**Kick-off: ceiling-suspended angiography C-arm**

Public hospitals are renewing their cardiac rooms and buy by tender. They need a single-plane angiography C-arm that hangs from the ceiling, so that the floor round the table stays free. We plan 150 a year. It is a premium product: tenders weigh availability and service above price.

**Room.** The isocentre is 1,060 mm above the floor, to suit the table. The building gives 41 mm strut channel at 3,100 mm, across the room every 600 mm, for M10 screws at up to 8 kN each. The fixed runway fits in 5.6 x 2.4 m. Nothing comes within 25 mm of the floor. Total mass is 1,200 kg at most.

**Powered motions, at least**
- lengthwise 1,900 mm, 150 mm/s
- sideways 900 mm, 100 mm/s
- swivel about the vertical 240°, 10°/s
- C's rotation 105° each way, 50°/s
- C's slide in its own plane 40° and 45°, 15°/s
- detector along the beam 275 mm, 80 mm/s
- detector about the beam 90° each way, like the collimator's field, 20°/s

**Payload.** Bought tube 40 kg, collimator 15 kg, panel 9 kg, and 2 kg clipped to the panel.

**Supply.** 200 V three-phase; motors of 2,730 W in all.

**Safety.** IEC 60601-1, including finger gaps. Neither a power cut nor any single failure in a drive may let anything drop. The stand stops before it presses on a person, and can then back away. Staff can push it clear without mains.

**Use.** A dozen procedures a day for ten years, with daily wiping. Liquids must not reach the tube. Tube and panel are exchanged on site without realigning the beam.

**Our shop.** We build medical stands in small series. Our only machine for large pieces is a gantry router, and our press brake can't close a deep channel.

The designer's answer:

**Loads and free space**

1. *Masses.* I estimate 550 kg below the swivel, its centre 0.75 m off the swivel axis: 4 kN m of tilt. With the carriage at one end of its travel, the nearer rail takes three quarters of that. A roller there carries 3.1 kN of weight plus 3.1 kN m / 1.22 m, or 5.6 kN, with the hanger along the rails. Turned partly outward it comes near 6 kN, which I design for.

2. *Floor.* A radius of 1,035 mm round the isocentre is free. The C gets an outer radius of 1,014. Its farthest corner, on the end plate, lies at 1,029 and clears the floor by 31.

**Where the axes meet**

3. *Swivel, rotation, slide and detector turn all pass through the isocentre.* A swivel above the arm would be shorter, but sits 1.4 m from the beam. A quarter turn would shift the beam 1.4 m both ways, and sideways travel is only about 1 m.

4. *The hanger is a quarter circle.* When the C slides, the top of the detector's neck sweeps a radius of 1,346; the hanger's inner face lies at 1,385. A square arm with that clearance is about 2.9 m long against 2.3 m. The hanger is hollow aluminium A356 with 16 mm walls, and the cables run inside.

**Getting along a ceiling that isn't true**

5. *A bridge on two rails.* The carriage is 680 long. With 1,020 travel and two 30 mm buffers it needs beams of 1,760, which puts the rails' backs 1,950 apart. The 5,000 rails run on 1.25 m past the far stops.

6. *One rail guides.* If both did, an error in their spacing would jam the bridge. Side rollers bear both ways on the drive rail; on the other rail, plain rollers float 3 mm each way.

7. *Hardened strips in aluminium rails.* A 52 mm roller under 6 kN presses steel at about 780 MPa, and at 920 MPa on the other rail, where it is only 12 wide: far beyond 6063-T6. The 25 mm roller shank sees 6,000 N x 50 mm / 1,534 mm³ = 196 MPa.

**Turning the C without dropping it**

8. *Rotation joint.* A 160 x 295 crossed-roller bearing takes about 2.7 kN m with the C slid to its end. Its most loaded screws, twelve M10 on 184 mm, see 4 x 2,700 / (12 x 0.184) = 4.9 kN each. The router can't promise a motor pad parallel to a bearing seat 165 mm away. So a hub centres the reducer on the bearing, and the drive plate is then bedded on 2 mm of poured resin.

9. *Slide.* A curved rack would hang everything on one mesh. Two 25 mm belts with separate ends each hold the C: 710 N m / 1.01 m = 700 N. Twelve rollers, eight of them eccentric, take out the play. With the C lying flat and slid to its end, four carry most of the tilt, about 3.8 kN each, or 111 MPa in a 20 mm shank.

10. *Detector.* A 16 x 5 ball screw and two size 15 rails lift it. The fixed runner reaches in on 6 mm blades through 7.8 mm slits, under the 8 mm limit for adult fingers. A crossed-roller ring and spur gears turn the panel.

11. *Second brakes* sit on the reducer's input shaft (12 N m x 119 = 1,430 N m), the slide pulley (46 N m x 28 = 1,300 N m) and the ball screw (1,600 N), beyond the motors' belts and gearboxes.

| Motion | Needs | Rated |
|---|---|---|
| Lengthwise | 900 kg x 0.3 m/s² + rolling = 360 N | 2,200 N |
| Sideways | 210 N | 2,200 N |
| Swivel | 550 kg m² x 0.35 rad/s² = 190 N m | 480 N m |
| Rotation | 650 weight + 220 starting = 870 N m | 750, peak 1,900 N m |
| Slide | 710 + 100 = 810 N m | 1,150 N m |
| Lift | 37 kg x 9.81 + starting = 390 N | 660 N |
| Turn | 2 kg x 9.81 x 0.17 m = 3.3 N m | 15 N m |

Both travel axes use the same type of gearmotor, so one spare serves both.

**Lines from ceiling to tube**

12. A 116 mm hose hangs between two swinging rods, then enters the hanger. The heads of its ties lie beside the rods, which leaves 7 mm to the carriage cover's screws; on top they would leave 0.25 mm. At the rotation joint the lines lie loose over 1.1 m and twist 120° / 1.1 m = 109° per metre. A cable drum would twist them less, but needs more room behind the joint. A 98 mm hose goes on to a hatch, behind which the tube's lines unplug.

**Making, at 150 a year**

- Rails, cross beams and C beam: extruded 6063-T6, since constant sections repay their dies. The C is rolled and aged; its track seats are then milled, as rolling leaves them uneven.
- Hanger, swivel drum, sleeve frame: sand-cast A356 with draft, machined only at joints.
- Trucks, cheeks, cradles: laser-cut S355, drilled.
- Long covers: bent DC01 sheet. The deep gusset cover, in aluminium 5052, is split in two for our brake.
- Rounded covers: vacuum-formed 3 mm ABS with at least 3° draft; moulds for injection wouldn't pay. The tube cover closes round its contents, so it is rotation-moulded PP.
- Bought: motors, reducer, brakes, bearings, rollers, belts, racks, hoses.

**Assembly and service**

1. Fit rotation bearing, hub, sleeve frame and reducer to the hanger; pour the bed, then tighten.
2. Fit cheeks, pulley and idlers; thread in the C; tension the belts.
3. Fit cradles, tube, collimator and detector; set the beam to the isocentre.
4. Add slewing ring and carriage; slide the beams over its rollers and close the bridge.
5. Roll the bridge into the rails, then fit covers and hoses.

A new tube drops onto two dowels that keep the setting. The panel leaves downward on four screws.

**Check against the brief**

What must change below is not yet in the model that follows, and holds up its release.

- Volume: suits these processes. Cost: not costed.
- Isocentre 1,060, ceiling 3,100: met. Channel pitch 600: met by the rails and by the hose's ceiling box, whose plate reaches out past its cover so that its holes lie 600 apart, in line with the rails' screws. Within the cover they would lie 340 apart and need extra lengths of channel.
- Fixing load: met on estimated masses. The rail's screws share 6 kN, at most 3.5 kN each.
- Runway: met, 5.01 x 2.13 m. Floor: 31 mm under the C as drawn, of which its sag under load may take 6; that sag is to be worked out, and the tube's free hose is to be tested.
- Mass: about 1,000 kg, to be weighed.
- Ranges: met in the joints, at 2,100 and 1,020 mm, 272°, 120° each way, 45° and 50°, 310 mm, 90° each way. Hose reach is to be tested.
- Speeds: met by gearing; the fastest motor turns at 3,000 rpm.
- Payload: drives suffice; load test to come.
- Power: met, 4 x 400 + 1,000 + 100 + 30 = 2,730 W, all at 200 V.
- Power cut: met, all brakes close.
- Single failure: met for motors, belts and the slide's gearbox. Missed for what lies beyond the second brakes, such as the cycloidal reducer's inside, the shared slide pulley and the ball nut, which rely on strength. Missed too for the detector's turn, which has no second brake: a load clipped on off-centre can swing it round. Spring brakes with encoders must grip the moving parts themselves: sleeve, C, a lift rail and the turn shaft. Their size, added mass and room are to be worked out: hanger and sleeve frame are only 30 mm apart.
- IEC 60601-1: finger gaps met at the neck's slits for adults; for children they must be under 4 mm, so the buyer must say whether any are treated, and the slits then need covering. A hand needs 100 mm but gets 39 between neck and hanger, which the foils below must guard. Rotation and the detector's turn lack end stops, which must be added. The hanging parts' safety factors are to be worked out; the rest to be tested.
- Stopping near people and backing away: proximity foils see 60 mm. At 50°/s the collimator's moves at 0.6 m x 0.87 rad/s = 0.52 m/s, which leaves 0.23 s of even braking, less twice the time to sense; whether the drive can, or the foils must see farther, is to be worked out, then tested. Missed beyond collimator and detector, which alone have them: tube cover, C, neck, sleeve and hanger need foils too, their range to be worked out from the stopping distance. The stand's own parts pass close by, the neck 39 mm from the hanger, so the controller must correct each foil's signal for the axes' positions; whether that suffices where the C enters the sleeve is to be tested.
- Pushing clear: keys lift the three ceiling axes' brakes from a battery with the supply, but only as far as the hose's loop; the force it takes is to be tested.
- Ten years' duty, daily wiping of the ABS covers, which disinfectants can crack, and liquids at the tube: to be tested.
- Exchange without realigning: the tube has its dowels; the panel has none and can shift 0.3 mm each way in its screw holes. That leaves the beam where it is, and a field's edge may stray from the panel's by 3% of the distance to the focus, or 27 mm at 0.9 m, so it needs none. Both are to be tested.

Weak spots: the tube's hose is almost taut at both ends of the slide. From the parked position the stand should first move sideways, or its hose rod meets the hanging loop. The upright guide rollers touch their strip over only 3.5 mm. The ceiling box's hose rod sags under its load, and the hanger's hose pivot can pass only 35 mm below its ties. Every 10 N more or less at the rod's end moves it by at least 7 mm, which is all that is free above it. Resin bedding costs a curing wait that a machined seat wouldn't. The bedding I accept. The rollers stay open until their pressure is worked out for a sudden stop, when one rail alone brakes the bridge; the rest can tear lines with 75 kV and coolant. The tube's hose must get longer and still keep 25 mm off the floor; the controller must stop all three ceiling axes, pushed or driven, before rod and loop can meet, and still free the way back, for which the battery must feed it, these axes' encoders and the control side of their amplifiers too; how near they may come, as both rods swing freely, is to be tested; the box's rod must be bent upward by its sag, and be stiff enough to touch nothing as the hose's pull changes; both are to be worked out.

design.py (build123d, millimetres) builds the pieces and their assembly, and ends with product, the parts list, where each made piece names the folder of its shop programs. Part 1 of 6:

FILE: design.py
"""Ceiling-suspended single-plane angiography C-arm with seven axes."""

import math
from collections import defaultdict, namedtuple
from functools import cache

from build123d import *


FLOOR = -43  # z = 0 is the stand's lowest point, not the room's floor, which it never touches
ISO = FLOOR + 1060  # isocentre; hanger, sleeve, C and detector are drawn about it
CEILING = FLOOR + 3100
SKIN, DRAFT, PAST = 3, 3, 8  # formed covers: wall, draft, and how far the tool runs past the rim
SHEET, BRACKET_T, SEAM, TAPE = 1.5, 5, 0.2, 0.2
TIGHT = 0.01  # bearing seats that grip: k5 on shafts, N7 in housings
PILOT, DOWEL_D, DOWEL_L = 3, 8, 24  # depth of a centring recess, and the dowels
DOWEL_SLOT = (DOWEL_D + 2, DOWEL_D + 0.04)  # a cheek's second dowel only clocks it, in a slot that points at the first
ROLLER_PLAY, ECCENTRIC, ROLLER_SET, AXIAL_PROUD = 0.6, 1, 0.03, 4  # a channel's play, the throw that takes it up, what is left of it, and how far a side roller stands out

# Ranges, from the parked pose. The main hose reaches the whole travel at every swivel.
TRAVEL, CROSS, SWIVEL, ROTATION, SLIDE, LIFT, TURN = (-10, 2090), (-15, 1005), (-46, 226), (-120, 120), (-45, 50), (-305, 5), (-90, 90)
SWING, SWEEP = (0, 200), (-185, 70)  # boom and outrigger, which the hose draws along; a spring brings the boom back

# Channel of rails and cross beams: x from its back toward its open side, z from its underside
RAIL_W, RAIL_H, RAIL_L, RAIL_X, RAIL_Y, RAIL_Z = 60, 116, 5000, (-480, 1470), 1705, FLOOR + 2970
WEB, LOWER_FLANGE, UPPER_FLANGE = 10, 14, 16
STRIP_W, STRIP_T, STRIP_X = 22, 3, 25
LIP, LIP_OVER, LIP_GAP = 2.5, 1.5, 0.3  # each track slides in under two lips, and is free to grow there
GROOVE_HALF, LIP_RISE = STRIP_W / 2 + LIP_GAP + LIP, LIP_GAP + LIP
KEEPER_W, KEEPER_X, KEEPER_Z, KEEPER_Y = 14, 53, 18, 535  # a second side track lets the drive rail guide the bridge both ways; on the other rail it floats 3 each way
TAB_PITCH, TAB_COUNT, TAB_W, TAB_T, TAB_OUT = 600, 9, 90, 14, 88
STOP_W, STOP_T = 40, 15
BUFFER_D, BUFFER_L, SMALL_BUFFER = 25, 30, 20
ROLLER_D, ROLLER_Z = 52, 43
RIB_Z = (LOWER_FLANGE + 2 * STRIP_T + ROLLER_D + ROLLER_PLAY, 84)
RACK_MODULE, RACK_SIDE, PINION_TEETH, PINION_Z = 2, 20, 24, 57.6  # the pinion can rise by the rollers' play
SENSOR_Y, SENSOR_LEAD = 62, 7  # a sensor each side of the pinion runs off the rack so far before the buffer
LONG_RACK, SHORT_RACK = (b - a + 2 * (SENSOR_Y - SENSOR_LEAD) for a, b in (TRAVEL, CROSS))

# Bridge
PLATE_X, PLATE_T = 75, 20  # trucks and cheeks, from the channel's back
BEAM_Y, BEAM_Z, BEAM_BOX = 490, FLOOR + 2890, 90
BEAM_L, BRIDGE_X = RAIL_X[1] - RAIL_X[0] - 2 * (PLATE_X + PLATE_T), sum(RAIL_X) / 2
BRIDGE_FRONT, BRIDGE_BACK, BRIDGE_INNER, BRIDGE_Z, END_COVER_W = -662, 790, 425, FLOOR + 2885, 100
TRUCK_ROLLERS, TRAVEL_MOTOR_Y = (610, 395), 695  # load rollers and counter-rollers, each side of the middle
COVER_RIB_X, COVER_RIB_W, COVER_RIB_PITCH = -15, 20, 440  # a rib under each beam carries its cover's inner edge
CHAIN_D, CHAIN_Y, CHAIN_R, CHAIN_BEND_X, TROUGH_ENDS, TROUGH_H = 16, 450, 65, 530, (-745, 645), 12  # the sideways energy chain lies on its side on the far beam

# Carriage and swivel, from the underside of the carriage plate
CARRIAGE_Z, CARRIAGE_L, CARRIAGE_W, CARRIAGE_HOLE, CHEEK_ROLLERS = FLOOR + 2845, 680, 860, 500, (300, 230)
CARRIAGE_COVER = (704, 900)
SPACER = 30
DRUM_R, DRUM_H, DRUM_STEPS = 305, 192, (80, 118, 156)
DRUM_FLANGE_R, DRUM_FLANGE_T, DRUM_SEAT, DRUM_FLOOR = 335, 18, -144, -120
RING_D, RING_RACE, RING_H, RING_STEP, RING_MODULE, RING_TEETH, SWIVEL_TEETH = 500, 424, 50, 6, 4, 84, 18
SWIVEL_MOTOR_X = RING_MODULE * (RING_TEETH - SWIVEL_TEETH) / 2
SKIRT_R, SWIVEL_STOP_R, SWIVEL_STOP_BAR, SWIVEL_STOP_MITRE = 278, 263, (20, 35), 10  # the end stops lie inside the drum's skirt

# Hanger
HANGER_RI, HANGER_RO, HANGER_HALF, HANGER_FOOT = 1385, 1543, 180, -282
HANGER_BEVEL_R, HANGER_BACK_HALF, FOOT_BLEND = 1492, 160, 12
HANGER_WALL, CROWN = 16, 1.3  # wall, and draft from the parting
BOWL_R, BOWL_TOP, BOWL_FLOOR_R, BOWL_FLOOR = 292, 1588, 188, 1381
BOWL_MOUTH, BOWL_FLAT = 150, 288  # the flat is where the casting's foot is milled off
BLOCK_X, BLOCK_TOP, BLOCK_HALF, BLOCK_CUFF_Z, BLOCK_PAD = -812, 1505, 140, 1411, 4
CLAMP_X, CLAMP_Z, OUTRIGGER_X = -755, 1512, -1030
BLANK_R, BLANK_ANGLES = 1517, (-5.5, 5.5, 24)
BOSS_X, BOSS_R = -1350, 176
PAD_X, PAD_HALF, PAD_Z, WINDOW_R, WINDOW_Z, LUG_X, LUG_Z = -1552, 140, (-252, 345), 105, 400, -1364, 755
REAR_RI, REAR_RO, REAR_HALF, REAR_LEAN, REAR_SPAN, REAR_SLOPE, REAR_BLEND = 1545, 1692, 164, 10.5, 21, 14, 45
STOP_BUTTON_R, STOP_BUTTON_ANGLE = 1604, 3.6
KEYS_R, KEYS_Y, KEYS_ANGLE, RECESS_L, KEY_PAD = 1666, -138, -4.5, 160, (90, 35, 1)

# Rotation drive
CROSS_RING_D, CROSS_RING_RACE, CROSS_RING_BORE, CROSS_RING_W = 295, 228, 160, 35
DRIVE_PLATE_T, REDUCER_D, REDUCER_L, REDUCER_RATIO, ROTATION_MOTOR_Z = 15, 200, 108, 119, 259
MOTOR_PLATE_T, BUNDLE_Z, BUNDLE_HOLE, SHIM = 6, 157, 64, 0.5
BIG_PULLEY_R, SMALL_PULLEY_R, PULLEY_X = 71, 28.1, -1571  # HTD 5M, 90 and 36 teeth
HUB_D, HUB_BORE, HUB_PILOT, LINER_D = 210, 128, 150, 63
HUB_SPIGOT, BRAKE_L, BED, BED_Y, GUARD_SPACER = 80, 36, 2, 122, 35

# Sleeve
SLEEVE_RI, SLEEVE_RO, SLEEVE_NEAR, SLEEVE_FROM, SLEEVE_TO = 926, 1136, 182, -18.5, 24.5
SLEEVE_FAR = 260
SLEEVE_BACK, SLEEVE_HIGH = -1341, 318
FRAME_X, FRAME_WALL, FRAME_END, FRAME_HALF, FRAME_HIGH, ARM_Z = -1320, 28, -1180, 126, 240, 226
GUIDE_D, GUIDE_ANGLES, GUIDE_STEP = 40, (-12, 18), 3  # two groups of three rollers a side
SLIDE_X, SLIDE_PULLEY_R, IDLER_R, IDLER_W, CABLE_WINDOW_X, CABLE_WINDOW = -1135, 35, 60, 56, -1246, 92
SLIDE_BRAKE_D, SLIDE_BRAKE_L = 150, 70
DANCER_PIVOT, DANCER_ROLLER, DANCER_Y, DANCER_T, DANCER_TAIL, DANCER_SWING = (-5, 18), (45, 8), 23, 8, (19, 31), 9  # along the belt from the pulley, and out from its back
WATCH_BACK, WATCH_SPAN, WATCH_SPRING, WATCH_SENSOR, SPRING_WELL = -15, (36, 80), 46, 68, 14
SPRING_D, SPRING_WIRE, SPRING_COILS, SPRING_FREE = 10, 1.25, 10, 42  # 50 N, which press the roller on with 28 N

# C
C_RI, C_RO, C_HALF, C_STEP, C_FROM, C_TO = 922, 1014, 116, 4, -101, 72.5
TRACK_RO, TRACK_FLOOR = 1003, 90
TRACK_RI = TRACK_RO - 2 * STRIP_T - GUIDE_D - ROLLER_PLAY
C_WALL, C_HOLLOW, SIDE_TRACK_T = 12, 68, 1.5
LAND_W, LAND_RELIEF, C_LIP_GAP = 14, 0.8, 0.8  # each track lies on a land that is milled after rolling
TRACK_Y, SIDE_LIP_Y, MOUTH_HALF = C_HALF - GROOVE_HALF, TRACK_FLOOR + SIDE_TRACK_T + LIP_RISE, (GUIDE_D + ROLLER_PLAY) / 2 - LIP_RISE
BELT_W, BELT_T, BELT_Y, BELT_BACK = 25, 5.6, 13, 1017  # two belts side by side; either holds the C alone
BELT_R, BELT_GROOVE = BELT_BACK - BELT_T, BELT_Y + BELT_W / 2 + 1
IDLER_Z, IDLER_CLEAR = 135, 3  # the belts have left the C before they reach an idler
IDLER_X = -math.sqrt((BELT_BACK + IDLER_CLEAR + IDLER_R) ** 2 - IDLER_Z**2)
STRAND = math.degrees(math.atan2(IDLER_Z, IDLER_X - SLIDE_X) + math.acos((SLIDE_PULLEY_R + BELT_T + IDLER_R) / math.hypot(IDLER_Z, IDLER_X - SLIDE_X)))  # where the belts leave the pulley
TRACK_ENDS, SIDE_TRACK_ENDS = ((C_FROM + short, C_TO - short) for short in (0.04, 0.96))
BELT_ENDS, TENSIONER_ENDS, ANCHOR_ANGLE = (C_FROM + 2.1, C_TO - 0.2), (0.6, 4.8), C_TO - 1.5
FITTING_ARC, FITTING_T = 2.7, 10  # the belts' end fittings grip six teeth
CABLE_HOLES = (-74, 62)

# Tube end
DECK_Z, DECK_HALF, TUBE_FRONT, TUBE_SLOPE, CAP_SIDE, CAP_TOP = -642, 194, 192, 23, 358, -418
TUBE_SKIN, TUBE_Z, TUBE_FOOT, TUBE_PORT, TUBE_ENDS, COLLIMATOR_TOP = 4, -760, -860, -650, (-145, 160), -500
TUBE_CUFF = (-220, 210, -772)
HATCH, HATCH_GAP, HATCH_T, HATCH_DOME, GASKET_W, GASKET_T = (230, 162, 22), 4, 6, 10, 15, 6  # the dome is moulded on and cut off
HATCH_DEPTH, HATCH_POST = 162, 145  # the hatch is set 5 each way on its studs
COLLAR_SIDE, COLLAR_TOP = 332, DECK_Z + 20  # an upstand inside the cap's rim keeps liquids out
DECK_WINDOW, KEEL_WINDOW, KEEL_X = (304, 270, 50), (472, 188, 8), -64

# Detector end
NECK_BACK, NECK_FRONT, NECK_HALF, NECK_BOTTOM, NECK_TOP = -250, 82, 144, 670, 1318
GUSSET_Z, GUSSET_T, TIP_X = 655, 2, -254
TIP_T, TIP_HALF, WEIGHT_T = 22, 106, 25
RUNNER_Z, RUNNER_BACK, SCREW_X, GUIDE_Y = (750, 935), -243, -218, 62
LIFT_RAIL_W, RAIL_SINK, RUNNER_PAD_W = 15, 1.5, 36  # the rails lie in milled grooves, their blocks on milled pads
RAIL_GROOVES = [(y - LIFT_RAIL_W / 2, y + LIFT_RAIL_W / 2 + 1) for y in (-GUIDE_Y, GUIDE_Y - 0.5)]  # the near rail is pushed against its groove's shoulder, and the far one follows it
BLADE_T, SLIT_W, NECK_LEAD = 6, 7.8, 4.5  # IEC 60601-1, table 20: no finger enters a gap under 8
MAST_X, LIFT_PLATE_T, FOOT_Z, HEAD_Z, LIFT_MOTOR_X = -194, 15, 700, 1270, SCREW_X + 66.8
FOOT_TOP = FOOT_Z + LIFT_PLATE_T
GEAR_Z, TURN_MODULE, WHEEL_TEETH, TURN_TEETH, SHAFT_SLOT = 720, 1.5, 92, 40, 82
TURN_MOTOR_X, MOTOR_DECK_TOP = -TURN_MODULE * (WHEEL_TEETH + TURN_TEETH) / 2, FOOT_TOP + SPACER + 6
SCREW_PULLEY_R, LIFT_PULLEY_R = 18.7, 9.2  # HTD 3M, 40 and 20 teeth
FACE_Z, FACE_SIDE, CASE_SIDE, CASE_SEAM, HOOD_SIDE, HOOD_RIM, HOOD_TOP = 498, 346, 386, 574, 352, 582, 660
HOOD_DRAFT, HOOD_KEYS_Z = 17, 632
HOOD_GAP = 1  # the hood seats on the shaft; its formed rim strays by 0.8 and stays clear of the plate
PANEL_SIDE, PANEL_BACK, PANEL_EARS = 280, 562, (110, 180)

# Hoses and ceiling box
MAIN_HOSE, TUBE_HOSE, HOSE_PITCH, ROD_D, ROD_BEND = 116, 98, 20, 20, 60
PIVOT_HEAD, KNUCKLE_H, KNUCKLE_ARM, BUSH_FLANGE = 37, 44, 18, 1.5
BOX_X, BOX_Y, BOX_L, BOX_W, BOX_H, BOX_CUFF, BOX_PIVOT = -1310, 392, 570, 436, 84, -114, 99
BOOM_Z, BOOM_ARMS, BOOM_ANGLES = FLOOR + 2790, (700, 720), (35, 61)  # the level rod passes under bridge and carriage
RISER_OUT, RISER_ANGLE, RISER_L, RISER_BEND = 170, 41, 470, 118  # a rod carries the tube's hose up beside the C, which keeps it off the floor


# ---------------------------------------------------------------- shapes and holes


def tan(angle):
    return math.tan(math.radians(angle))


def polar(radius, angle):
    """(x, z) at an angle counted from the sleeve toward the detector."""
    return -radius * math.cos(math.radians(angle)), radius * math.sin(math.radians(angle))


def outline(*corners):
    """A polygon through (u, v) or (u, v, corner radius)."""
    with BuildSketch(mode=Mode.PRIVATE) as shape:
        with BuildLine():
            Polyline(*[c[:2] for c in corners], close=True)
        make_face()
        for c in corners:
            if len(c) > 2:
                fillet(shape.vertices().sort_by_distance((c[0], c[1], 0))[0], c[2])
    return shape.face()


def inset(corners, wall):
    """The corners of an outline, moved inward by a wall."""
    way = math.copysign(1, sum(a[0] * b[1] - a[1] * b[0] for a, b in zip(corners, [*corners[1:], corners[0]])))
    moved = []
    for a, b, c in zip([corners[-1], *corners], corners, [*corners[1:], corners[0]]):
        m, n = (Vector(p[1] - q[1], q[0] - p[0]).normalized() * way for p, q in ((a, b), (b, c)))
        at = Vector(b[:2]) + (m + n) * (wall / (1 + m.dot(n)))
        moved.append((at.X, at.Y, *(max(r - wall * math.copysign(1, m.cross(n).Z * way), 4) for r in b[2:])))
    return moved


def close_end(body, at, normal, radius, wall=0, keep=lambda edge: True):
    """Cuts a body off at a plane, a wall further in, and rounds the new edge."""
    plane = Plane(at, z_dir=normal).offset(-wall)
    body = body.split(plane, keep=Keep.BOTTOM)
    rim = [e for e in body.edges() if all(abs(plane.to_local_coords(e @ t).Z) < 0.01 for t in (0, 0.5, 1)) and keep(e)]
    return body.fillet(max(radius - wall, 4), rim) if radius else body


def tub(length, width, corner, z0, z1, draft, edge, wall=0):
    """A tapered tray from its rim at z0 to its rounded crown at z1; with a wall, the room inside it."""
    way = math.copysign(1, z1 - z0)
    with BuildPart(mode=Mode.PRIVATE) as body:
        for z in (z0 - way * PAST * bool(wall), z1 - way * wall):
            less = wall / math.cos(math.radians(draft)) + (z - z0) * way * tan(draft)
            with BuildSketch(Plane.XY.offset(z)):
                RectangleRounded(length - 2 * less, width - 2 * less, corner - wall)
        loft(ruled=True)
        fillet(body.faces().sort_by(Axis.Z)[-1 if way > 0 else 0].edges(), edge - wall)
    return body.part


def both_sides(half):
    """An outline from its half on the side of +v."""
    return [*half, *[(u, -v, *r) for u, v, *r in half[::-1] if v]]


def groove(at, along, up, t=STRIP_T, land=None):
    """The corners of the two lips that hold a track on a wall; at is the middle of the track's seat, land the stock on a seat that is milled."""
    edge, gap, floor = STRIP_W / 2, *((LIP_GAP, 0) if land is None else (C_LIP_GAP, -LAND_RELIEF))
    lip = [(v, u, 0.4) for v, u in ((0, GROOVE_HALF), (t + LIP_RISE, GROOVE_HALF), (t + LIP_RISE, edge - LIP_OVER), (t + gap, edge - LIP_OVER), (t + gap, edge + LIP_GAP), (floor, edge + LIP_GAP))]
    lip += [(floor, LAND_W / 2, 0.4), (land, LAND_W / 2)] * (land is not None)
    return [(at[0] + up[0] * v - along[0] * u, at[1] + up[1] * v - along[1] * u, *r) for v, u, *r in both_sides(lip)]


def across_x(x):
    return Plane.YZ.offset(x)


def across_y(y):
    """Sketches on it are (x, z), and extrude toward -y."""
    return Plane.XZ.offset(-y)


def across_z(z):
    return Plane.XY.offset(z)


def prism(plane, corners, length, mode=Mode.ADD):
    extrude(plane * outline(*corners), length, dir=plane.z_dir, mode=mode)


def block(xs, ys, zs, mode=Mode.ADD):
    with Locations((sum(xs) / 2, sum(ys) / 2, sum(zs) / 2)):
        Box(*(abs(b - a) for a, b in (xs, ys, zs)), mode=mode)


def barrel(d, z0, z1, mode=Mode.ADD, at=Location()):
    with Locations(at * Pos(0, 0, (z0 + z1) / 2)):
        Cylinder(d / 2, abs(z1 - z0), mode=mode)


def turned(*corners, mode=Mode.ADD):
    """A profile of (radius, z), revolved about z."""
    revolve(Plane.XZ * outline(*corners), Axis.Z, mode=mode)


def hexagon(flats, z0, z1, mode=Mode.ADD):
    prism(across_z(z0), [polar(flats / math.sqrt(3), 60 * k) for k in range(6)], z1 - z0, mode)


def facing(point, way, x=None):
    """A place whose z points that way."""
    return Plane(origin=point, x_dir=x, z_dir=way).location


def spots(way, points):
    return [facing(point, way) for point in points]


def bolt_circle(d, count, z=0, start=0, way=1):
    return [Rot(0, 0, start + 360 * k / count) * facing((d / 2, 0, z), (0, 0, way)) for k in range(count)]


def four(x, y, z=0, way=1):
    return spots((0, 0, way), [(i * x, j * y, z) for i in (-1, 1) for j in (-1, 1)])


def on_arc(radius, angle, y=0, way=1):
    """A place on the C: x along it, z outward (1) or toward the isocentre (-1)."""
    return Rot(0, angle, 0) * facing((-radius, y, 0), (-way, 0, 0), (0, 0, way))


def gear_outline(module, teeth, tip=1, root=1.25, backlash=0.15):
    """Involute teeth of 20 degrees, one of them centred on +x."""
    pitch = module * teeth / 2
    base, top, bottom = pitch * math.cos(math.radians(20)), pitch + tip * module, pitch - root * module
    unwound = lambda r: math.tan(math.acos(min(base / r, 1))) - math.acos(min(base / r, 1))
    half = lambda r: (math.pi * module / 2 - backlash) / (2 * pitch) + unwound(pitch) - unwound(r)
    at = lambda r, k, side: Vector(r, 0).rotate(Axis.Z, 360 * k / teeth + side * math.degrees(half(r)))
    low, edges = max(base, bottom), []
    blend = 0.48 * module * (low > bottom + 0.6 * module)
    foot = lambda k, side: at(bottom, k, side).rotate(Axis.Z, side * math.degrees(blend / bottom))
    for k in range(teeth):
        for side in (-1, 1):
            edges.append(Edge.make_three_point_arc(*(at(low + (top - low) * f, k, side) for f in (0, 0.4, 1))))
            if low > bottom:
                edges.append(Edge.make_line(at(bottom + blend, k, side), at(low, k, side)))
            if blend:
                edges.append(Edge.make_tangent_arc(at(bottom + blend, k, side), -at(bottom, k, side), foot(k, side)))
        edges += [Edge.make_line(at(top, k, -1), at(top, k, 1)), Edge.make_line(foot(k, 1), foot(k + 1, -1))]
    return Face(Wire(edges))


def flange(a, b, t, radius, height, angle=90):
    """Bends a flange up from a sheet that lies on z = 0, left of its outer corner line from a to b."""
    along, outer = Vector(b) - Vector(a), radius + t
    out = Vector(along.Y, -along.X).normalized()
    centre, leg = Vector(-outer * tan(angle / 2), outer), Vector(1, 0).rotate(Axis.Z, angle) * (height - outer * tan(angle / 2))
    arcs = [[centre + Vector(0, -r).rotate(Axis.Z, angle * f) for f in (0, 0.5, 1)] for r in (radius, outer)]
    rim = [arcs[0][2], arcs[0][2] + leg, arcs[1][2] + leg, arcs[1][2]]
    section = Face(Wire([*(Edge.make_three_point_arc(*arc) for arc in arcs), Edge.make_line(arcs[0][0], arcs[1][0]), *map(Edge.make_line, rim, rim[1:])]))
    extrude(Plane(Vector(a), out, -along) * section, along.length, dir=along.normalized())


def course(corners, step=None, plane=None):
    """(body, plane) along a line through (body, point, bend radius): at each bend, or at even steps."""
    points, edges, owners = [Vector(c[1]) for c in corners], [], []
    last = points[0]
    for (body, _, radius), a, b, c in zip(corners[1:], points, points[1:], points[2:]):
        u, v = (b - a).normalized(), (c - b).normalized()
        if u.get_angle(v) > 0.5:
            back = radius * tan(u.get_angle(v) / 2)
            assert (b - u * back - last).dot(u) > 0.1, f"no room for the bend at {b}"
            edges += [Edge.make_line(last, b - u * back), Edge.make_tangent_arc(b - u * back, u, b + v * back)]
            last = b + v * back
            owners.append(body)
    edges.append(Edge.make_line(last, points[-1]))
    if step:
        lengths, marks = [e.length for e in edges], []
        count = 2 * round(sum(lengths) / step / 2)
        for k in range(count + 1):
            s, i = sum(lengths) * k / count, 0
            while i < len(edges) - 1 and s > lengths[i]:
                s, i = s - lengths[i], i + 1
            marks.append((corners[0][0], edges[i], min(s / lengths[i], 1)))
    else:
        marks = [(corners[0][0], edges[0], 0), *[(body, arc, t) for body, arc in zip(owners, edges[1::2]) for t in ((0, 0.5, 1) if arc.length > 0.9 * arc.radius else (0, 1))], (corners[-1][0], edges[-1], 1)]
    planes, plane = [], plane or Plane(points[0], z_dir=edges[0] % 0)
    for body, edge, t in marks:
        swing, side = plane.z_dir.cross(edge % t), plane.x_dir
        if swing.length > 1e-6:
            side = side.rotate(Axis((0, 0, 0), swing), plane.z_dir.get_angle(edge % t))
        plane = Plane(edge @ t, side, edge % t)
        planes.append((body, plane))
    return planes, Wire(edges)


PITCH = {3: 0.5, 4: 0.7, 5: 0.8, 6: 1, 8: 1.25, 10: 1.5, 12: 1.75}
CLEARANCE = {3: 3.4, 4: 4.5, 5: 5.5, 6: 6.6, 8: 9, 10: 11, 12: 13.5}  # ISO 273, medium
WASHERS = {5: (5.3, 10, 1), 8: (8.4, 16, 1.6)}  # ISO 7089
LARGE_WASHERS = {8: (8.4, 24, 2), 10: (10.5, 30, 2.5), 12: (13, 37, 3)}  # ISO 7093
COUNTERBORE = {4: 8, 5: 10, 6: 11, 8: 15, 10: 18, 12: 20}
STANDARD = {"Cap screw": "ISO4762", "Button screw": "ISO7380", "Sunk screw": "ISO10642", "Set screw": "ISO4026"}
Drilled = namedtuple("Drilled", "place d depth through thread pitch reach sink well well_depth reamed")
DRILLED = []  # the hole table of the piece being drawn


def drill(places, d, depth, through=True, thread=0, pitch=0, reach=0, sink=0, well=0, well_depth=0, reamed=False):
    """Holes down the -z of each place; a blind one ends in the drill's point."""
    r = (thread or d) / 2
    mouth = [(sink / 2, 2), (sink / 2, 0), (r, r - sink / 2)] if sink else [(well / 2, 4), (well / 2, -well_depth), (r, -well_depth)] if well else [(r, 2)]
    end = [(r, -depth - 1), (0, -depth - 1)] if through else [(r, -reach), (d / 2, -reach)] * bool(thread) + [(d / 2, -depth), (0, -depth - 0.3 * d)]
    tool = Solid.revolve(Plane.XZ * outline((0, mouth[0][1]), *mouth, *end), 360, Axis.Z)
    add([tool.moved(place) for place in places], mode=Mode.SUBTRACT)
    DRILLED.extend(Drilled(place, d, depth, through, thread, pitch, reach, sink, well, well_depth, reamed) for place in places)


def tap(places, size, reach, through=False, pitch=None):
    pitch = pitch or PITCH[size]
    drill(places, round(size - pitch, 2), reach + 3 * pitch * (not through), through, size, pitch, reach)


def dowel_holes(places, through=0):
    """Reamed H7 down from the joint face at each place, or through the plate that lies on it."""
    drill([place * Pos(0, 0, through) for place in places], DOWEL_D, through or DOWEL_L / 2 + 2, bool(through), reamed=True)


def thread(size, place, length, male=False, pitch=None):
    return {"male": male, "d": size, "pitch": pitch or PITCH[size], "from": place.position, "to": (place * Pos(0, 0, -length)).position}


class Screws(namedtuple("Screws", "kind size length grip seats")):
    """Like screws, all set with medium threadlocker but the earth screws: each seat is where a head bears, grip what lies between it and the thread."""

    def at(self, *frames):
        return self._replace(seats=[frame * seat for frame in frames for seat in self.seats])

    def below(self, depth):
        return [seat * Pos(0, 0, -depth) for seat in self.seats]

    def clear(self, top=0, depth=None, well=0):
        sink = 2.24 * self.size if self.kind == "Sunk screw" and not top else 0
        drill(self.below(top - well), CLEARANCE[self.size], (depth or self.grip - top) + well, sink=sink, well=COUNTERBORE[self.size] if well else 0, well_depth=well)

    def tap(self, through=0):
        tap(self.below(self.grip), self.size, through or self.length - self.grip + 2 * PITCH[self.size], bool(through))

    def threads(self, through=0):
        return [thread(self.size, place, through or self.length - self.grip + 2 * PITCH[self.size]) for place in self.below(self.grip)]


def cap_screws(*sizes):
    return Screws("Cap screw", *sizes)


def button_screws(*sizes):
    return Screws("Button screw", *sizes)


def sunk_screws(*sizes):
    return Screws("Sunk screw", *sizes)


def set_screw(size, length, tip, z):
    """Radial along +x, its tip at that radius."""
    return Screws("Set screw", size, length, 0, [facing((tip + length, 0, z), (1, 0, 0))])


class Bracket(namedtuple("Bracket", "width foot leg angle rows inside")):
    """A cover's bracket about its outer corner: foot along -x, leg bent up. inside: its foot is screwed from the inside of the bend."""

    def feet(self, length=14):
        return cap_screws(5, length, BRACKET_T, spots((0, 0, 1 if self.inside else -1), [(10 - self.foot, y, BRACKET_T * self.inside) for y in self.rows]))

    def cover(self, grip=SKIN, size=5, length=8):
        return button_screws(size, length, grip, [Rot(0, -self.angle, 0) * facing((self.leg - 10, y, -grip), (0, 0, -1)) for y in self.rows])


# ---------------------------------------------------------------- outer bodies


def crowned(body, z, way, half=400):
    """Cuts a casting off at z with draft to both sides of its parting."""
    drop = z - way * half * tan(CROWN)
    return (body - Solid.extrude(across_x(-2000) * outline((-half, drop), (0, z), (half, drop), (half, z + way * 600), (-half, z + way * 600)), (2400, 0, 0))).solid()


@cache
def hanger_arm(wall=0):
    section = both_sides([(-HANGER_RI, 0, 600), (-HANGER_RI - 4, HANGER_HALF, 14), (-HANGER_BEVEL_R, HANGER_HALF, 60), (-HANGER_RO + 4, HANGER_BACK_HALF, 16), (-HANGER_RO, 0, 600)])
    with BuildPart(mode=Mode.PRIVATE) as arm:
        with BuildSketch(Plane.XY.rotated((0, -15, 0))):
            add(outline(*inset(section, wall)))
        revolve(axis=Axis.Y, revolution_arc=105)
    body = crowned(arm.solid(), HANGER_FOOT + (wall - 2 if wall else -5.5), -1)
    rim = [e for e in body.edges() if e.bounding_box().max.Z < HANGER_FOOT + 1 and abs((e @ 0).Y) > 0.1]
    return body if wall else body.fillet(FOOT_BLEND, rim)


@cache
def hanger_bowl():
    with BuildPart(mode=Mode.PRIVATE) as bowl:
        turned((0, BOWL_FLOOR - 2), (BOWL_FLOOR_R - 4, BOWL_FLOOR - 2), (BOWL_R, 1515, 190), (BOWL_R, BOWL_TOP), (0, BOWL_TOP))
    return crowned(bowl.solid(), BOWL_FLOOR, -1)


@cache
def hose_block(wall=0):
    fall = BLOCK_HALF * tan(CROWN)
    with BuildPart(mode=Mode.PRIVATE) as wedge:
        prism(across_z(1150), inset(both_sides([(BLOCK_X, 0, 600), (BLOCK_X + fall, BLOCK_HALF, 22), (-240, BLOCK_HALF)]), wall), 400)
        prism(across_x(BLOCK_X - 10), inset([(-BLOCK_HALF - 1, 1100), (BLOCK_HALF + 1, 1100), (BLOCK_HALF + 1, BLOCK_TOP - fall, 18), (0, BLOCK_TOP, 600), (-BLOCK_HALF - 1, BLOCK_TOP - fall, 18)], wall), 600, Mode.INTERSECT)
        Cylinder(HANGER_RO - 60, 400, rotation=(90, 0, 0), mode=Mode.SUBTRACT)
    return wedge.part


def hanger_pads(stock=0):
    """The faces that are machined from the back and from above, as (plane, outline, depth)."""
    shield = lambda half, z0, z1: [(0, z0), (half, z0 + half * tan(2), 12), (half, z1 - half * tan(2), 12), (0, z1), (-half, z1 - half * tan(2), 12), (-half, z0 + half * tan(2), 12)]
    return [
        (across_x(PAD_X + BED - stock), shield(PAD_HALF, *PAD_Z), 70 - BED + stock),
        (across_x(LUG_X - stock), shield(50, LUG_Z - 18, LUG_Z + 22), 62 + stock),
        (across_x(BLOCK_X - BLOCK_PAD - stock), shield(74, BLOCK_CUFF_Z - 76, BLOCK_CUFF_Z + 76), 12 + stock),
        (across_z(CLAMP_Z - 14), [(x, y, *r) for y, x, *r in shield(40, CLAMP_X - 28, CLAMP_X + 28)], 14 + stock),
    ]


@cache
def hanger_body():
    with BuildPart(mode=Mode.PRIVATE) as hanger:
        for part in (hanger_arm(), hanger_bowl(), hose_block()):
            add(part)
        barrel(2 * BOSS_R, -60, 0, at=facing((BOSS_X, 0, 0), (1, 0, 0), (0, 0, 1)))
        for pad in hanger_pads():
            prism(*pad)
    return hanger.part


@cache
def hanger_room():
    """The cored hollow, with its four mouths."""
    with BuildPart(mode=Mode.PRIVATE) as room:
        add(hanger_arm(HANGER_WALL))
        prism(across_y(200), [(BOSS_X, -215), (BOSS_X - 59, -160, 30), (BOSS_X - 59, 160, 30), (BOSS_X, 215)], 400, Mode.SUBTRACT)
        add(hose_block(HANGER_WALL))
        turned((0, 1399), (176, 1403, 20), (272, 1520, 60), (274, 1562, 12), (BOWL_MOUTH, 1562, 8), (BOWL_MOUTH, BOWL_TOP + 20), (0, BOWL_TOP + 20))
        with BuildSketch(across_x(PAD_X - 20)):
            with Locations((0, WINDOW_Z / 2)):
                SlotCenterToCenter(WINDOW_Z, 2 * WINDOW_R, rotation=90)
        extrude(amount=140)
        barrel(REDUCER_D, -75, 20, at=facing((BOSS_X, 0, 0), (1, 0, 0), (0, 0, 1)))
        barrel(MAIN_HOSE - 24, -30, 30, at=facing((BLOCK_X, 0, BLOCK_CUFF_Z), (1, 0, 0), (0, 0, 1)))
    return room.part


def rear_end(way):
    """A point on the rear housing's top (1) or bottom (-1) wall, and that wall's normal."""
    x, z = polar(REAR_RI, way * REAR_SPAN)
    return Vector(x, 0, z), Vector(-tan(REAR_SLOPE + way * REAR_LEAN), 0, way).normalized()


REAR_KEYS_AT = Rot(0, KEYS_ANGLE, 0) * facing((-KEYS_R, KEYS_Y, 0), (-1, -1, 0), (0, 0, 1))


@cache
def rear_body(wall=0):
    """Drawn leaning back by REAR_LEAN, so that it leaves its tool along -x."""
    side = [(-REAR_RI + 200, REAR_HALF + 200 * tan(3)), (-REAR_RO + 8, REAR_HALF - (REAR_RO - 8 - REAR_RI) * tan(3), 58)]
    section = both_sides([*side, (-REAR_RO - 3, 0, 900)])
    with BuildPart(mode=Mode.PRIVATE) as hood:
        with BuildSketch(Plane.XY.rotated((0, -32, 0))):
            add(outline(*inset(section, wall)))
        revolve(axis=Axis.Y, revolution_arc=64)
    rim = rear_end(1)[0].X + PAST * bool(wall)
    body = close_end(hood.solid(), (rim, 0, 0), (1, 0, 0), 0)
    for way in (1, -1):
        body = close_end(body, *rear_end(way), REAR_BLEND, wall, lambda e: (e @ 0.5).X < rim - 1)
    recess = outline(*inset([(-RECESS_L / 2, 0, 10), (RECESS_L / 2, 0, 10), (RECESS_L / 2 + 30, 20), (-RECESS_L / 2 - 30, 20)], -wall))
    return (body - REAR_KEYS_AT * Solid.extrude(across_y(50) * recess, (0, -100, 0))).solid()


@cache
def sleeve_body(side, wall=0):
    """The near half (-1), or the deeper far half (1) that holds the slide's motor."""
    deep, foot, blend = (SLEEVE_FAR, 42, 12) if side > 0 else (SLEEVE_NEAR, 70, 40)
    crown, back, lean, over, off_seam = side * deep, -side * 20, deep * tan(DRAFT), 20 * tan(DRAFT), lambda e: (e @ 0.5).Y * side > 0
    high = SLEEVE_HIGH - (deep - 4) * tan(DRAFT)
    with BuildPart(mode=Mode.PRIVATE) as hub:
        prism(across_x(SLEEVE_BACK - 20), inset([(back, -SLEEVE_HIGH - over), (back, SLEEVE_HIGH + over), (crown - side * 4, high, 100), (crown - side * 4, -high, foot)], wall), 345)
    with BuildPart(mode=Mode.PRIVATE) as arc:
        with BuildSketch(Plane.XY.rotated((0, SLEEVE_FROM - 3, 0))):
            add(outline(*inset([(-SLEEVE_RO - over, back), (-SLEEVE_RO + lean, crown, 45), (-SLEEVE_RI - 55, crown, 30), (-SLEEVE_RI - lean, crown - side * 22, 16), (-SLEEVE_RI + over, back)], wall)))
        revolve(axis=Axis.Y, revolution_arc=SLEEVE_TO - SLEEVE_FROM + 6)
    shoe = arc.solid()
    for angle, way in ((SLEEVE_FROM, -1), (SLEEVE_TO, 1)):
        x, z = polar(1, angle + 90 * way)
        shoe = close_end(shoe, (0, 0, 0), (x, side * tan(DRAFT), z), 14, wall, off_seam)
    root = close_end(hub.solid(), (SLEEVE_BACK, 0, 0), (-1, side * tan(DRAFT), 0), 30, wall, off_seam)
    with BuildPart(mode=Mode.PRIVATE) as half:
        add(root)
        add(shoe)
        fillet([e for e in new_edges(root, shoe, combined=half.part) if off_seam(e)], blend + wall)
        split(bisect_by=Plane((0, 0, 0), z_dir=(0, side, 0)).offset(-PAST if wall else SEAM))
    return half.part


def collar_body(wall=0):
    return tub(COLLAR_SIDE, COLLAR_SIDE, 78, DECK_Z - 8, COLLAR_TOP, DRAFT, 6, wall)


@cache
def tube_body(wall=0):
    with BuildPart(mode=Mode.PRIVATE) as hull:
        with BuildSketch(Plane.XY.rotated((0, -125, 0))):
            with BuildLine():
                flank = ThreePointArc((-C_RI - 20, C_HALF - 4 - wall), (-770, DECK_HALF - 22 - wall), (-600, DECK_HALF + 2 - wall))
                other = mirror(flank, Plane.XZ).edge()
                Line(flank @ 0, other @ 0)
                Line(flank @ 1, other @ 1)
            make_face()
        revolve(axis=Axis.Y, revolution_arc=85)
        with BuildSketch(Plane.XZ):
            add(outline(*inset([(TUBE_FRONT + 32, -1100), (TUBE_FRONT, DECK_Z, 22), (-235, DECK_Z, 260), (-800, DECK_Z - 565 * tan(TUBE_SLOPE)), (-800, -1100)], wall)))
        extrude(amount=250, both=True, mode=Mode.INTERSECT)
        fillet([e for e in hull.edges() if abs((e @ 0.5).Y) > 100 and math.hypot((e @ 0.5).X, (e @ 0.5).Z) < C_RI + 15], 16 - wall)
        Cylinder(C_RI - wall, 600, rotation=(90, 0, 0), mode=Mode.INTERSECT)
        fillet([e for e in hull.edges() if all(math.hypot((e @ t).X, (e @ t).Z) > C_RI - wall - 0.01 for t in (0, 0.5, 1))], 7 - wall)
        for boss, blend in ((facing(TUBE_CUFF, (0, 1, 0), (1, 0, 0)) * tub(*HATCH, -100, HATCH_DOME, DRAFT, 8, wall), 4), (collar_body(wall), 3)):  # seat of the hatch, and the upstand
            plain = hull.part
            add(boss)
            fillet(new_edges(plain, boss, combined=hull.part), blend + wall)
    return hull.part


@cache
def neck_body(wall=0):
    """As formed; its lower end is trimmed off."""
    rise = tan(DRAFT)
    with BuildPart(mode=Mode.PRIVATE) as neck:
        with BuildSketch(Plane.XZ):
            add(outline(*inset([(NECK_BACK - 20, NECK_BOTTOM - 50), (NECK_FRONT, NECK_BOTTOM - 30, 24), (NECK_FRONT, 740, 50), (-88, 890, 260), (-118, NECK_TOP - 132 * rise, 34), (NECK_BACK - 20, NECK_TOP + 20 * rise)], wall)))
        extrude(amount=200, both=True)
    body = neck.solid()
    for way in (1, -1):
        body = close_end(body, (NECK_BACK, way * NECK_HALF, 0), (tan(4), way, 0), 22, wall, lambda e: (e @ 0.5).X > NECK_BACK)
    return close_end(body, (NECK_BACK - PAST * bool(wall), 0, 0), (-1, 0, 0), 0)


def cap_body(wall=0):
    return tub(CAP_SIDE, CAP_SIDE, 90, DECK_Z + 6, CAP_TOP, 3, 62, wall)


def case_body(wall=0):
    return tub(CASE_SIDE, CASE_SIDE, 24, CASE_SEAM, FACE_Z, DRAFT, 8, wall)


def hood_body(wall=0):
    return tub(HOOD_SIDE, HOOD_SIDE, 30, HOOD_RIM, HOOD_TOP, HOOD_DRAFT, 10, wall)


def carriage_body(wall=0):
    return tub(*CARRIAGE_COVER, 22, PLATE_T + 4, -SPACER - SKIN, 3, 14, wall)


# ---------------------------------------------------------------- units used in several joints

UP, DOWN, LEFT, RIGHT, NEAR, FAR = (0, 0, 1), (0, 0, -1), (-1, 0, 0), (1, 0, 0), (0, -1, 0), (0, 1, 0)
CUT = Mode.SUBTRACT
TURN_OUTER_SCREWS = sunk_screws(5, 25, LIFT_PLATE_T, bolt_circle(105, 8, FOOT_TOP, 22.5))
TURN_INNER_SCREWS = cap_screws(4, 20, 10, bolt_circle(66, 8, FOOT_Z - 6))


def motor_body(side, z0, z1, plug):
    """Stator, brake and encoder of a servo from z0 down to z1, with the socket of its one hybrid cable."""
    half, split_at = side / 2, z1 + side * 0.35
    square = lambda h: [(-h, -h, side / 8), (h, -h, side / 8), (h, h, side / 8), (-h, h, side / 8)]
    prism(across_z(split_at + side * 0.6), square(half), z0 - split_at - side * 0.6)
    prism(across_z(split_at), square(half - 1), side * 0.6)
    barrel(side - 8, z1, split_at)
    barrel(20, -26, 0, at=plug)


class Key(namedtuple("Key", "shaft width height length seat way")):
    """DIN 6885 A, on the side of +x: seat is its depth in the shaft, way that in the hub."""

    def at(self, z):
        return Pos(self.shaft / 2 - self.seat, 0, z)

    def cut_seat(self, z):
        extrude(self.at(z) * (Plane.YZ * self.outline()), self.height, dir=RIGHT, mode=CUT)

    def cut_bore(self, z0, z1):
        barrel(self.shaft, z0, z1, CUT)
        block((0, self.shaft / 2 + self.way), (-self.width / 2, self.width / 2), (z0, z1), CUT)

    def outline(self, less=0):
        with BuildSketch(mode=Mode.PRIVATE) as slot:
            SlotOverall(self.length - 5 * less, self.width - less, rotation=90)
        return slot.face()

    def solid(self):
        with BuildPart() as key:
            extrude(Plane.YZ * self.outline(0.02), self.height, dir=RIGHT)
        return key.part

    def set_screw(self, size, length, z):
        """It bears on the key's back."""
        return set_screw(size, length, self.shaft / 2 - self.seat + self.height, z)


KEYS = {key.shaft: key for key in (Key(8, 2, 2, 14, 1.2, 1), Key(10, 3, 3, 14, 1.8, 1.4), Key(12, 4, 4, 14, 2.5, 1.8), Key(19, 6, 6, 28, 3.5, 2.8), Key(20, 6, 6, 28, 3.5, 2.8), Key(30, 8, 7, 36, 4, 3.3), Key(32, 10, 8, 45, 5, 3.3), Key(92, 12, 8, 22, 5, 3.3))}
PINION_SET = KEYS[20].set_screw(5, 6, 29)


class Gearmotor(namedtuple("Gearmotor", "flange pilot body length screws shaft end key_z")):
    """A servo on a planetary gearbox, about the face of its flange."""

    def plug(self):
        return facing((52, 0, -self.length - 122), RIGHT)

    def case(self):
        with BuildPart() as case:
            prism(across_z(-10), both_sides([(-self.flange / 2, self.flange / 2, 6), (self.flange / 2, self.flange / 2, 6)]), 10)
            barrel(self.pilot - 0.05, 0, PILOT)
            barrel(self.body, -self.length, -10)
            motor_body(60, -self.length, -self.length - 150, self.plug())
            barrel(1.25 * self.shaft + 0.06, -40, PILOT, CUT)
            barrel(2 * self.shaft + 0.06, -40.05, -19.95, CUT)
            self.screws.clear()
        return case.part

    def output(self, *screws):
        collar, r = 1.25 * self.shaft / 2, self.shaft / 2 - 0.02
        with BuildPart() as shaft:
            turned((0, -40), (self.shaft, -40), (self.shaft, -20), (collar, -20), (collar, PINION_SEAT), (r, PINION_SEAT), (r, self.end - 1), (r - 1, self.end), (0, self.end))
            KEYS[self.shaft].cut_seat(self.key_z)
            for screw in screws:
                screw.tap()
        return shaft.part


PINION_SEAT, RACK_PINION_FACE, SWIVEL_PINION_FACE = 23, (35, 55), (38, 74)
TRAVEL_GEARS = Gearmotor(90, 80, 80, 100, cap_screws(6, 25, 10, bolt_circle(100, 4, -10, 45, -1)), 20, 55, 38)
SWIVEL_GEARS = Gearmotor(124, 110, 115, 130, cap_screws(8, 30, 10, bolt_circle(145, 4, -10, 45, -1)), 32, 73, 48)  # its brake puts 210 N m on the shaft and 125 MPa on the key
PINION_WASHER_AT = Pos(0, 0, SWIVEL_PINION_FACE[1])
PINION_SCREW = cap_screws(12, 25, 4, [PINION_WASHER_AT * Pos(0, 0, LARGE_WASHERS[12][2])])


@cache
def make_gearmotor():
    return TRAVEL_GEARS.case()


@cache
def make_gearmotor_shaft():
    return TRAVEL_GEARS.output()


def make_swivel_motor():
    return SWIVEL_GEARS.case()


def make_swivel_motor_shaft():
    return SWIVEL_GEARS.output(PINION_SCREW)


@cache
def make_key(shaft):
    return KEYS[shaft].solid()


def pinion(module, teeth, shaft, face):
    extrude(across_z(face[0]) * gear_outline(module, teeth), face[1] - face[0], dir=UP)
    barrel(shaft + 16, PINION_SEAT, face[0])
    KEYS[shaft].cut_bore(PINION_SEAT, face[1])
    turned((0, PINION_SEAT), (shaft / 2 + 0.5, PINION_SEAT), (shaft / 2, PINION_SEAT + 0.5), (0, PINION_SEAT + 0.5), mode=CUT)


@cache
def make_rack_pinion():
    with BuildPart() as gear:
        pinion(RACK_MODULE, PINION_TEETH, TRAVEL_GEARS.shaft, RACK_PINION_FACE)
        tap([facing((18, 0, 29), RIGHT)], 5, 6, True)
    return gear.part


def make_swivel_pinion():
    with BuildPart() as gear:
        pinion(RING_MODULE, SWIVEL_TEETH, SWIVEL_GEARS.shaft, SWIVEL_PINION_FACE)
    return gear.part


class Roller(namedtuple("Roller", "d width reach shank thread flats shoulder step neck")):
    """Track rollers on a ground shank, which a lock nut draws into a reamed hole. A combined one has a side roller in its face
    and a pin that clocks it; a plain one with a throw is turned on its eccentric until it bears. Each is drawn as one piece"""

    def pin(self):
        return Pos(-(self.shank + self.shoulder) / 4 - 1, 0, 0)

    def solid(self, throw=0, combined=False):
        far, end, r = self.reach - ROLLER_SET - AXIAL_PROUD, -PLATE_T - self.thread / 2 - 2, self.thread / 2
        near, seat = far - self.width, self.shank / 2 - 0.01
        with BuildPart() as roller:
            turned((0, end), (r - 1, end), (r, end + 1), (r, -PLATE_T), (seat, 1 - PLATE_T), (seat, 0), (self.shoulder / 2, 0), (self.shoulder / 2, self.step), (self.neck / 2, self.step, min(2, self.step / 4)), (self.neck / 2, near), (0, near))
            revolve(Pos(throw, 0, 0) * (Plane.XZ * outline((0, near), (self.d / 2, near, 1), (self.d / 2, far, 1), (0, far))), Axis((throw, 0, 0), UP))
            if combined:
                barrel(4, -5, 0, at=self.pin())
                with Locations((0, 0, far + AXIAL_PROUD - self.d / 5)):
                    Cylinder(self.d / 5, self.d / 4, rotation=(0, 90, 0))
            else:
                hexagon(min(10, r), end, end + 8, CUT)
        return roller.part

    def nut(self):
        with BuildPart() as nut:
            hexagon(self.flats, 0, self.thread / 2)
            barrel(self.thread, 0, self.thread / 2, CUT)
        return nut.part

    def threads(self, male):
        return [thread(self.thread, Pos(0, 0, -PLATE_T if male else self.thread / 2), self.thread / 2 + 2 * male, male, 1.5)]

    def holes(self, fixed, eccentric):
        drill(fixed + eccentric, self.shank, PLATE_T, reamed=True)
        for seat in fixed:
            drill([seat * self.pin()], 4.1, 6, False)


TRUCK_ROLLER = Roller(ROLLER_D, 16, PLATE_X - WEB - STRIP_T, 25, 24, 36, 48, 10, 28)  # 6 kN bend its shank to 200 MPa
FLOAT_ROLLER = TRUCK_ROLLER._replace(width=12, reach=PLATE_X - STRIP_X + 6 + AXIAL_PROUD)  # narrower than its track
KEEPER_ROLLER = Roller(30, 14, 15 + AXIAL_PROUD, 15, 12, 19, 22, 0.5, 20)
GUIDE_ROLLER = Roller(GUIDE_D, 15, FRAME_HALF - TRACK_FLOOR - SIDE_TRACK_T, 20, 20, 30, 40, 8, 28)

def thrown(reach):
    """An eccentric, turned until its roller stands so far along x."""
    return Rot(0, 0, math.degrees(math.acos(reach / ECCENTRIC)))


@cache
def make_truck_roller():
    return TRUCK_ROLLER.solid(combined=True)


@cache
def make_truck_eccentric():
    return TRUCK_ROLLER.solid(ECCENTRIC)


@cache
def make_truck_roller_nut():
    return TRUCK_ROLLER.nut()


@cache
def make_float_roller():
    return FLOAT_ROLLER.solid()


@cache
def make_float_eccentric():
    return FLOAT_ROLLER.solid(ECCENTRIC)


@cache
def make_keeper_eccentric():
    return KEEPER_ROLLER.solid(ECCENTRIC)


@cache
def make_keeper_roller_nut():
    return KEEPER_ROLLER.nut()


@cache
def make_guide_roller():
    return GUIDE_ROLLER.solid(combined=True)


@cache
def make_guide_eccentric():
    return GUIDE_ROLLER.solid(ECCENTRIC)


@cache
def make_guide_roller_nut():
    return GUIDE_ROLLER.nut()


@cache
def make_buffer():
    with BuildPart() as buffer:
        turned((0, -12), (4, -12), (4, 0), (BUFFER_D / 2, 0), (BUFFER_D / 2, BUFFER_L, 2), (0, BUFFER_L))
    return buffer.part


@cache
def make_small_buffer():
    with BuildPart() as buffer:
        turned((0, -8), (3, -8), (3, 0), (SMALL_BUFFER / 2, 0), (SMALL_BUFFER / 2, SMALL_BUFFER, 2), (0, SMALL_BUFFER))
    return buffer.part


@cache
def make_limit_sensor():
    with BuildPart() as sensor:
        barrel(12, -PLATE_T - 13, 25)
        hexagon(17, 0, 5)
    return sensor.part


EARTH_SCREW = cap_screws(5, 10, 1.5, [Pos(0, 0, 1.5)])
EARTH_WIRE = facing((22, 0, 4), RIGHT)


@cache
def make_earth_lug():
    with BuildPart() as lug:
        barrel(11, 0, 1.5)
        block((0, 16), (-3, 3), (0, 1.5))
        barrel(7, -12, 0, at=EARTH_WIRE)
        EARTH_SCREW.clear()
    return lug.part


CLIP_H = 20
CLIP_SCREW = sunk_screws(5, 30, CLIP_H, [Pos(0, -15, CLIP_H)])


@cache
def make_cable_clamp():
    """The end bracket of an energy chain; the chain itself is one of the cables"""
    with BuildPart() as clip:
        prism(across_x(-7), [(-22, 0), (11, 0), (11, CLIP_H, 3), (-22, CLIP_H, 1)], 14)
        barrel(CHAIN_D + 0.4, -7, 7, CUT, facing((0, 0, CLIP_H / 2), RIGHT))
        CLIP_SCREW.clear()
    return clip.part


@cache
def make_key_pad():
    length, width, t = KEY_PAD
    with BuildPart() as pad:
        with BuildSketch():
            SlotOverall(length, width)
        extrude(amount=t)
        with GridLocations(26, 0, 3, 1):
            Cylinder(9, t + 0.5, align=(Align.CENTER, Align.CENTER, Align.MIN))
    return pad.part


def lining(body, t, z0, z1):
    """A band stuck to the inside of a formed cover."""
    add(body(SKIN))
    add(body(SKIN + t), mode=CUT)
    block((-CASE_SIDE, CASE_SIDE), (-CASE_SIDE, CASE_SIDE), (z0, z1), Mode.INTERSECT)


def grommet(hole, wall):
    """A flanged bush that lines a cable hole."""
    r = hole / 2
    with BuildPart() as bush:
        turned((r - 1.3, -wall - 1), (r - 0.5, -wall - 1), (r + 0.04, 2 - wall), (r + 0.04, 0), (r + 2.5, 0), (r + 2.5, 2, 1), (r - 1.3, 2, 1))
    return bush.part


def make_small_grommet():
    return grommet(25, C_WALL)


def make_large_grommet():
    return grommet(BUNDLE_HOLE, DRIVE_PLATE_T)


def make_cheek_grommet():
    return grommet(CABLE_WINDOW, PLATE_T)


def spacer(size, flats, length, stud=2):
    with BuildPart() as post:
        hexagon(flats, 0, length)
        barrel(size, -stud * size, 0)
        barrel(size, length - 2.4 * size, length, CUT)
    return post.part


@cache
def make_spacer():
    return spacer(5, 8, SPACER)


@cache
def make_board_spacer():
    return spacer(3, 5.5, 10)


BOARD, BOARD_HOLES = (90, 50, 1.6), (40, 20)
BOARD_SCREWS = cap_screws(3, 6, BOARD[2], four(*BOARD_HOLES, BOARD[2]))
BOARD_SOCKETS = {name: facing((x, 1 - BOARD[1] / 2, 5), NEAR) for name, x in (("J1", -21), ("J2", 3), ("J3", 16.5), ("J4", 29))}  # line to the cabinet, key pad, first and second channel


@cache
def make_stop_board():
    with BuildPart() as board:
        Box(*BOARD, align=(Align.CENTER, Align.CENTER, Align.MIN))
        with Locations(*four(*BOARD_HOLES)):
            Hole(1.6)
    return board.part


def bracket(sizes, screw=5):
    half = sizes.width / 2
    with BuildPart() as angle:
        block((-sizes.foot, -2 * BRACKET_T * tan(sizes.angle / 2)), (-half, half), (0, BRACKET_T))
        flange((0, -half), (0, half), BRACKET_T, BRACKET_T, sizes.leg, sizes.angle)
        sizes.feet().clear()
        sizes.cover(size=screw).tap(BRACKET_T)
    return angle.part


def race(d0, d1, z0, z1, raceway, outer, middle):
    """One ring of a bearing; its rolling elements are drawn as a rib of the inner ring"""
    gap = 0.03 * outer
    rib = [(raceway / 2 + gap, z0), (raceway / 2 + gap, middle - 3 - gap), (raceway / 2 + 3 + gap, middle - 3 - gap), (raceway / 2 + 3 + gap, middle + 3 + gap), (raceway / 2 + gap, middle + 3 + gap), (raceway / 2 + gap, z1)]
    rim = (d1 if outer else d0) / 2
    turned(*rib, (rim, z1, 0.6), (rim, z0, 0.6))


def belt(big, small, distance, width, t):
    """A closed toothed belt round a wheel at the origin and one on +x; teeth left off"""
    lean = math.degrees(math.asin((big - small) / distance))
    with BuildPart() as loop:
        for more, mode in ((t, Mode.ADD), (0.02, CUT)):
            a, b = Vector(0, big + more).rotate(Axis.Z, -lean), Vector(distance, 0) + Vector(0, small + more).rotate(Axis.Z, -lean)
            with BuildSketch():
                with BuildLine():
                    ThreePointArc(a, (-big - more, 0), (a.X, -a.Y))
                    ThreePointArc(b, (distance + small + more, 0), (b.X, -b.Y))
                    Line(a, b)
                    Line((a.X, -a.Y), (b.X, -b.Y))
                make_face()
            extrude(amount=width, dir=UP, mode=mode)
    return loop.part


# ---------------------------------------------------------------- ceiling rails

RAILS = {1: Pos(RAIL_X[0], RAIL_Y, RAIL_Z), -1: Pos(RAIL_X[1], RAIL_Y, RAIL_Z) * Rot(0, 0, 180)}
TABS = [Pos(0, TAB_PITCH * (k - TAB_COUNT // 2), RAIL_H) for k in range(TAB_COUNT)]
TAB_SCREWS = sunk_screws(10, 30, TAB_T, spots(UP, [(24, y, TAB_T) for y in (-20, 20)]))
STRUT_SCREWS = sunk_screws(10, 35, TAB_T, spots(DOWN, [(x, 0, 0) for x in (-48, RAIL_W + 18)]))  # the installer's, into the nuts of the building's 41 mm strut channel
STRIPS = [*(Pos(STRIP_X, 0, z) for z in (LOWER_FLANGE + STRIP_T / 2, RIB_Z[0] - STRIP_T / 2)), Pos(WEB + STRIP_T / 2, 0, ROLLER_Z) * Rot(0, 90, 0)]
KEEPER_STRIP = Pos(KEEPER_X - STRIP_T / 2, 0, KEEPER_Z) * Rot(0, 90, 0)
LONG_RACK_AT = Pos(0, TRAVEL_MOTOR_Y + sum(TRAVEL) / 2 - RAIL_Y, 0)
END_CAPS = [facing((0, way * RAIL_L / 2, RAIL_H / 2), (0, way, 0), RIGHT) for way in (-1, 1)]
END_CAP_SCREWS = button_screws(5, 12, 3, spots(UP, [(32, y, 3) for y in (-50.5, 50.5)]))
STOP_SCREWS = cap_screws(8, 30, STOP_T, spots(DOWN, [(x, 0, -STOP_T) for x in (20, 43)]))
TRUCK_ENDS = (BRIDGE_FRONT - 2, BRIDGE_BACK + 2)
STOPS = {hand: [Pos(0, hand * (end + way * (BUFFER_L + STOP_W / 2) + run - RAIL_Y), 0) for end, way, run in zip(TRUCK_ENDS, (-1, 1), TRAVEL)] for hand in RAILS}
CHANNEL = [
    (RAIL_W, 0, 1), (RAIL_W, LOWER_FLANGE, 1), *groove((STRIP_X, LOWER_FLANGE), (-1, 0), (0, 1))[:-2], (WEB, LOWER_FLANGE + STRIP_T + LIP_RISE, 1),
    *groove((WEB, ROLLER_Z), (0, 1), (1, 0)),
    (WEB, RIB_Z[0] - STRIP_T - LIP_RISE, 1), *groove((STRIP_X, RIB_Z[0]), (1, 0), (0, -1))[2:-1], (STRIP_X + GROOVE_HALF, RIB_Z[1], 1), (WEB, RIB_Z[1], 2),
    (WEB, RAIL_H - UPPER_FLANGE, 2), (RAIL_W, RAIL_H - UPPER_FLANGE, 1), (RAIL_W, RAIL_H, 1),
]


def rack_screws(length):
    count = 2 * round(length / 600)
    return sunk_screws(6, 25, UPPER_FLANGE, spots(UP, [(RAIL_W - RACK_SIDE / 2, 300 * (k - (count - 1) / 2), RAIL_H) for k in range(count)]))


def rail_section():
    low, high, face, lip = KEEPER_Z - KEEPER_W / 2 - LIP_GAP, KEEPER_Z + KEEPER_W / 2 + LIP_GAP, KEEPER_X - STRIP_T, LOWER_FLANGE + STRIP_T + LIP_RISE
    slot = [(face + 0.5, high + LIP), (face + 0.5, high), (KEEPER_X, high), (KEEPER_X, low), (face - LIP_GAP, low), (face - LIP_GAP, lip), (face - LIP_RISE, lip), (face - LIP_RISE, LOWER_FLANGE)]
    upstand = [(RAIL_W, high + LIP, 1), *[(x, z, 0.4) for x, z in slot]]
    return across_y(RAIL_L / 2) * outline((0, 0, 2), CHANNEL[0], *upstand, *CHANNEL[2:], (-6, RAIL_H, 1), (-6, RAIL_H - 8, 1), (0, RAIL_H - 8, 1))


def rail(hand):
    with BuildPart() as bar:
        extrude(rail_section(), RAIL_L, dir=NEAR)
        TAB_SCREWS.at(*TABS).tap(UPPER_FLANGE)
        END_CAP_SCREWS.at(*END_CAPS).tap()
        STOP_SCREWS.at(*STOPS[hand]).tap(LOWER_FLANGE)
        if hand > 0:
            rack_screws(LONG_RACK).at(LONG_RACK_AT).clear()
    return bar.part


def make_drive_rail():
    return rail(1)


def make_guide_rail():
    return rail(-1)


def tab_section():
    """It hooks under the rail's lip; a short inner wing takes the second ceiling screw."""
    return across_y(TAB_W / 2) * outline((-TAB_OUT, TAB_T, 1), (-TAB_OUT, 0, 1), (-30, 0, 8), (-16, -20, 4), (-0.5, -20, 1), (-0.5, -8.5, 1), (-6.5, -8.5, 0.5), (-6.5, 0, 0.5), (RAIL_W + 0.5, 0, 0.5), (RAIL_W + 0.5, -8, 1), (RAIL_W + 5, -8, 2), (RAIL_W + 5, 0, 1), (RAIL_W + 31, 0, 1), (RAIL_W + 31, TAB_T, 1))


@cache
def make_rail_tab():
    with BuildPart() as tab:
        extrude(tab_section(), TAB_W, dir=NEAR)
        TAB_SCREWS.clear()
        STRUT_SCREWS.clear()
    return tab.part


def strip(length, width=STRIP_W):
    with BuildPart() as bar:
        Box(width, length, STRIP_T)
    return bar.part


@cache
def make_rail_track():
    return strip(RAIL_L - 1)


def make_keeper_track():
    return strip(RAIL_L - 1, KEEPER_W)


@cache
def make_beam_track():
    return strip(BEAM_L - 1)
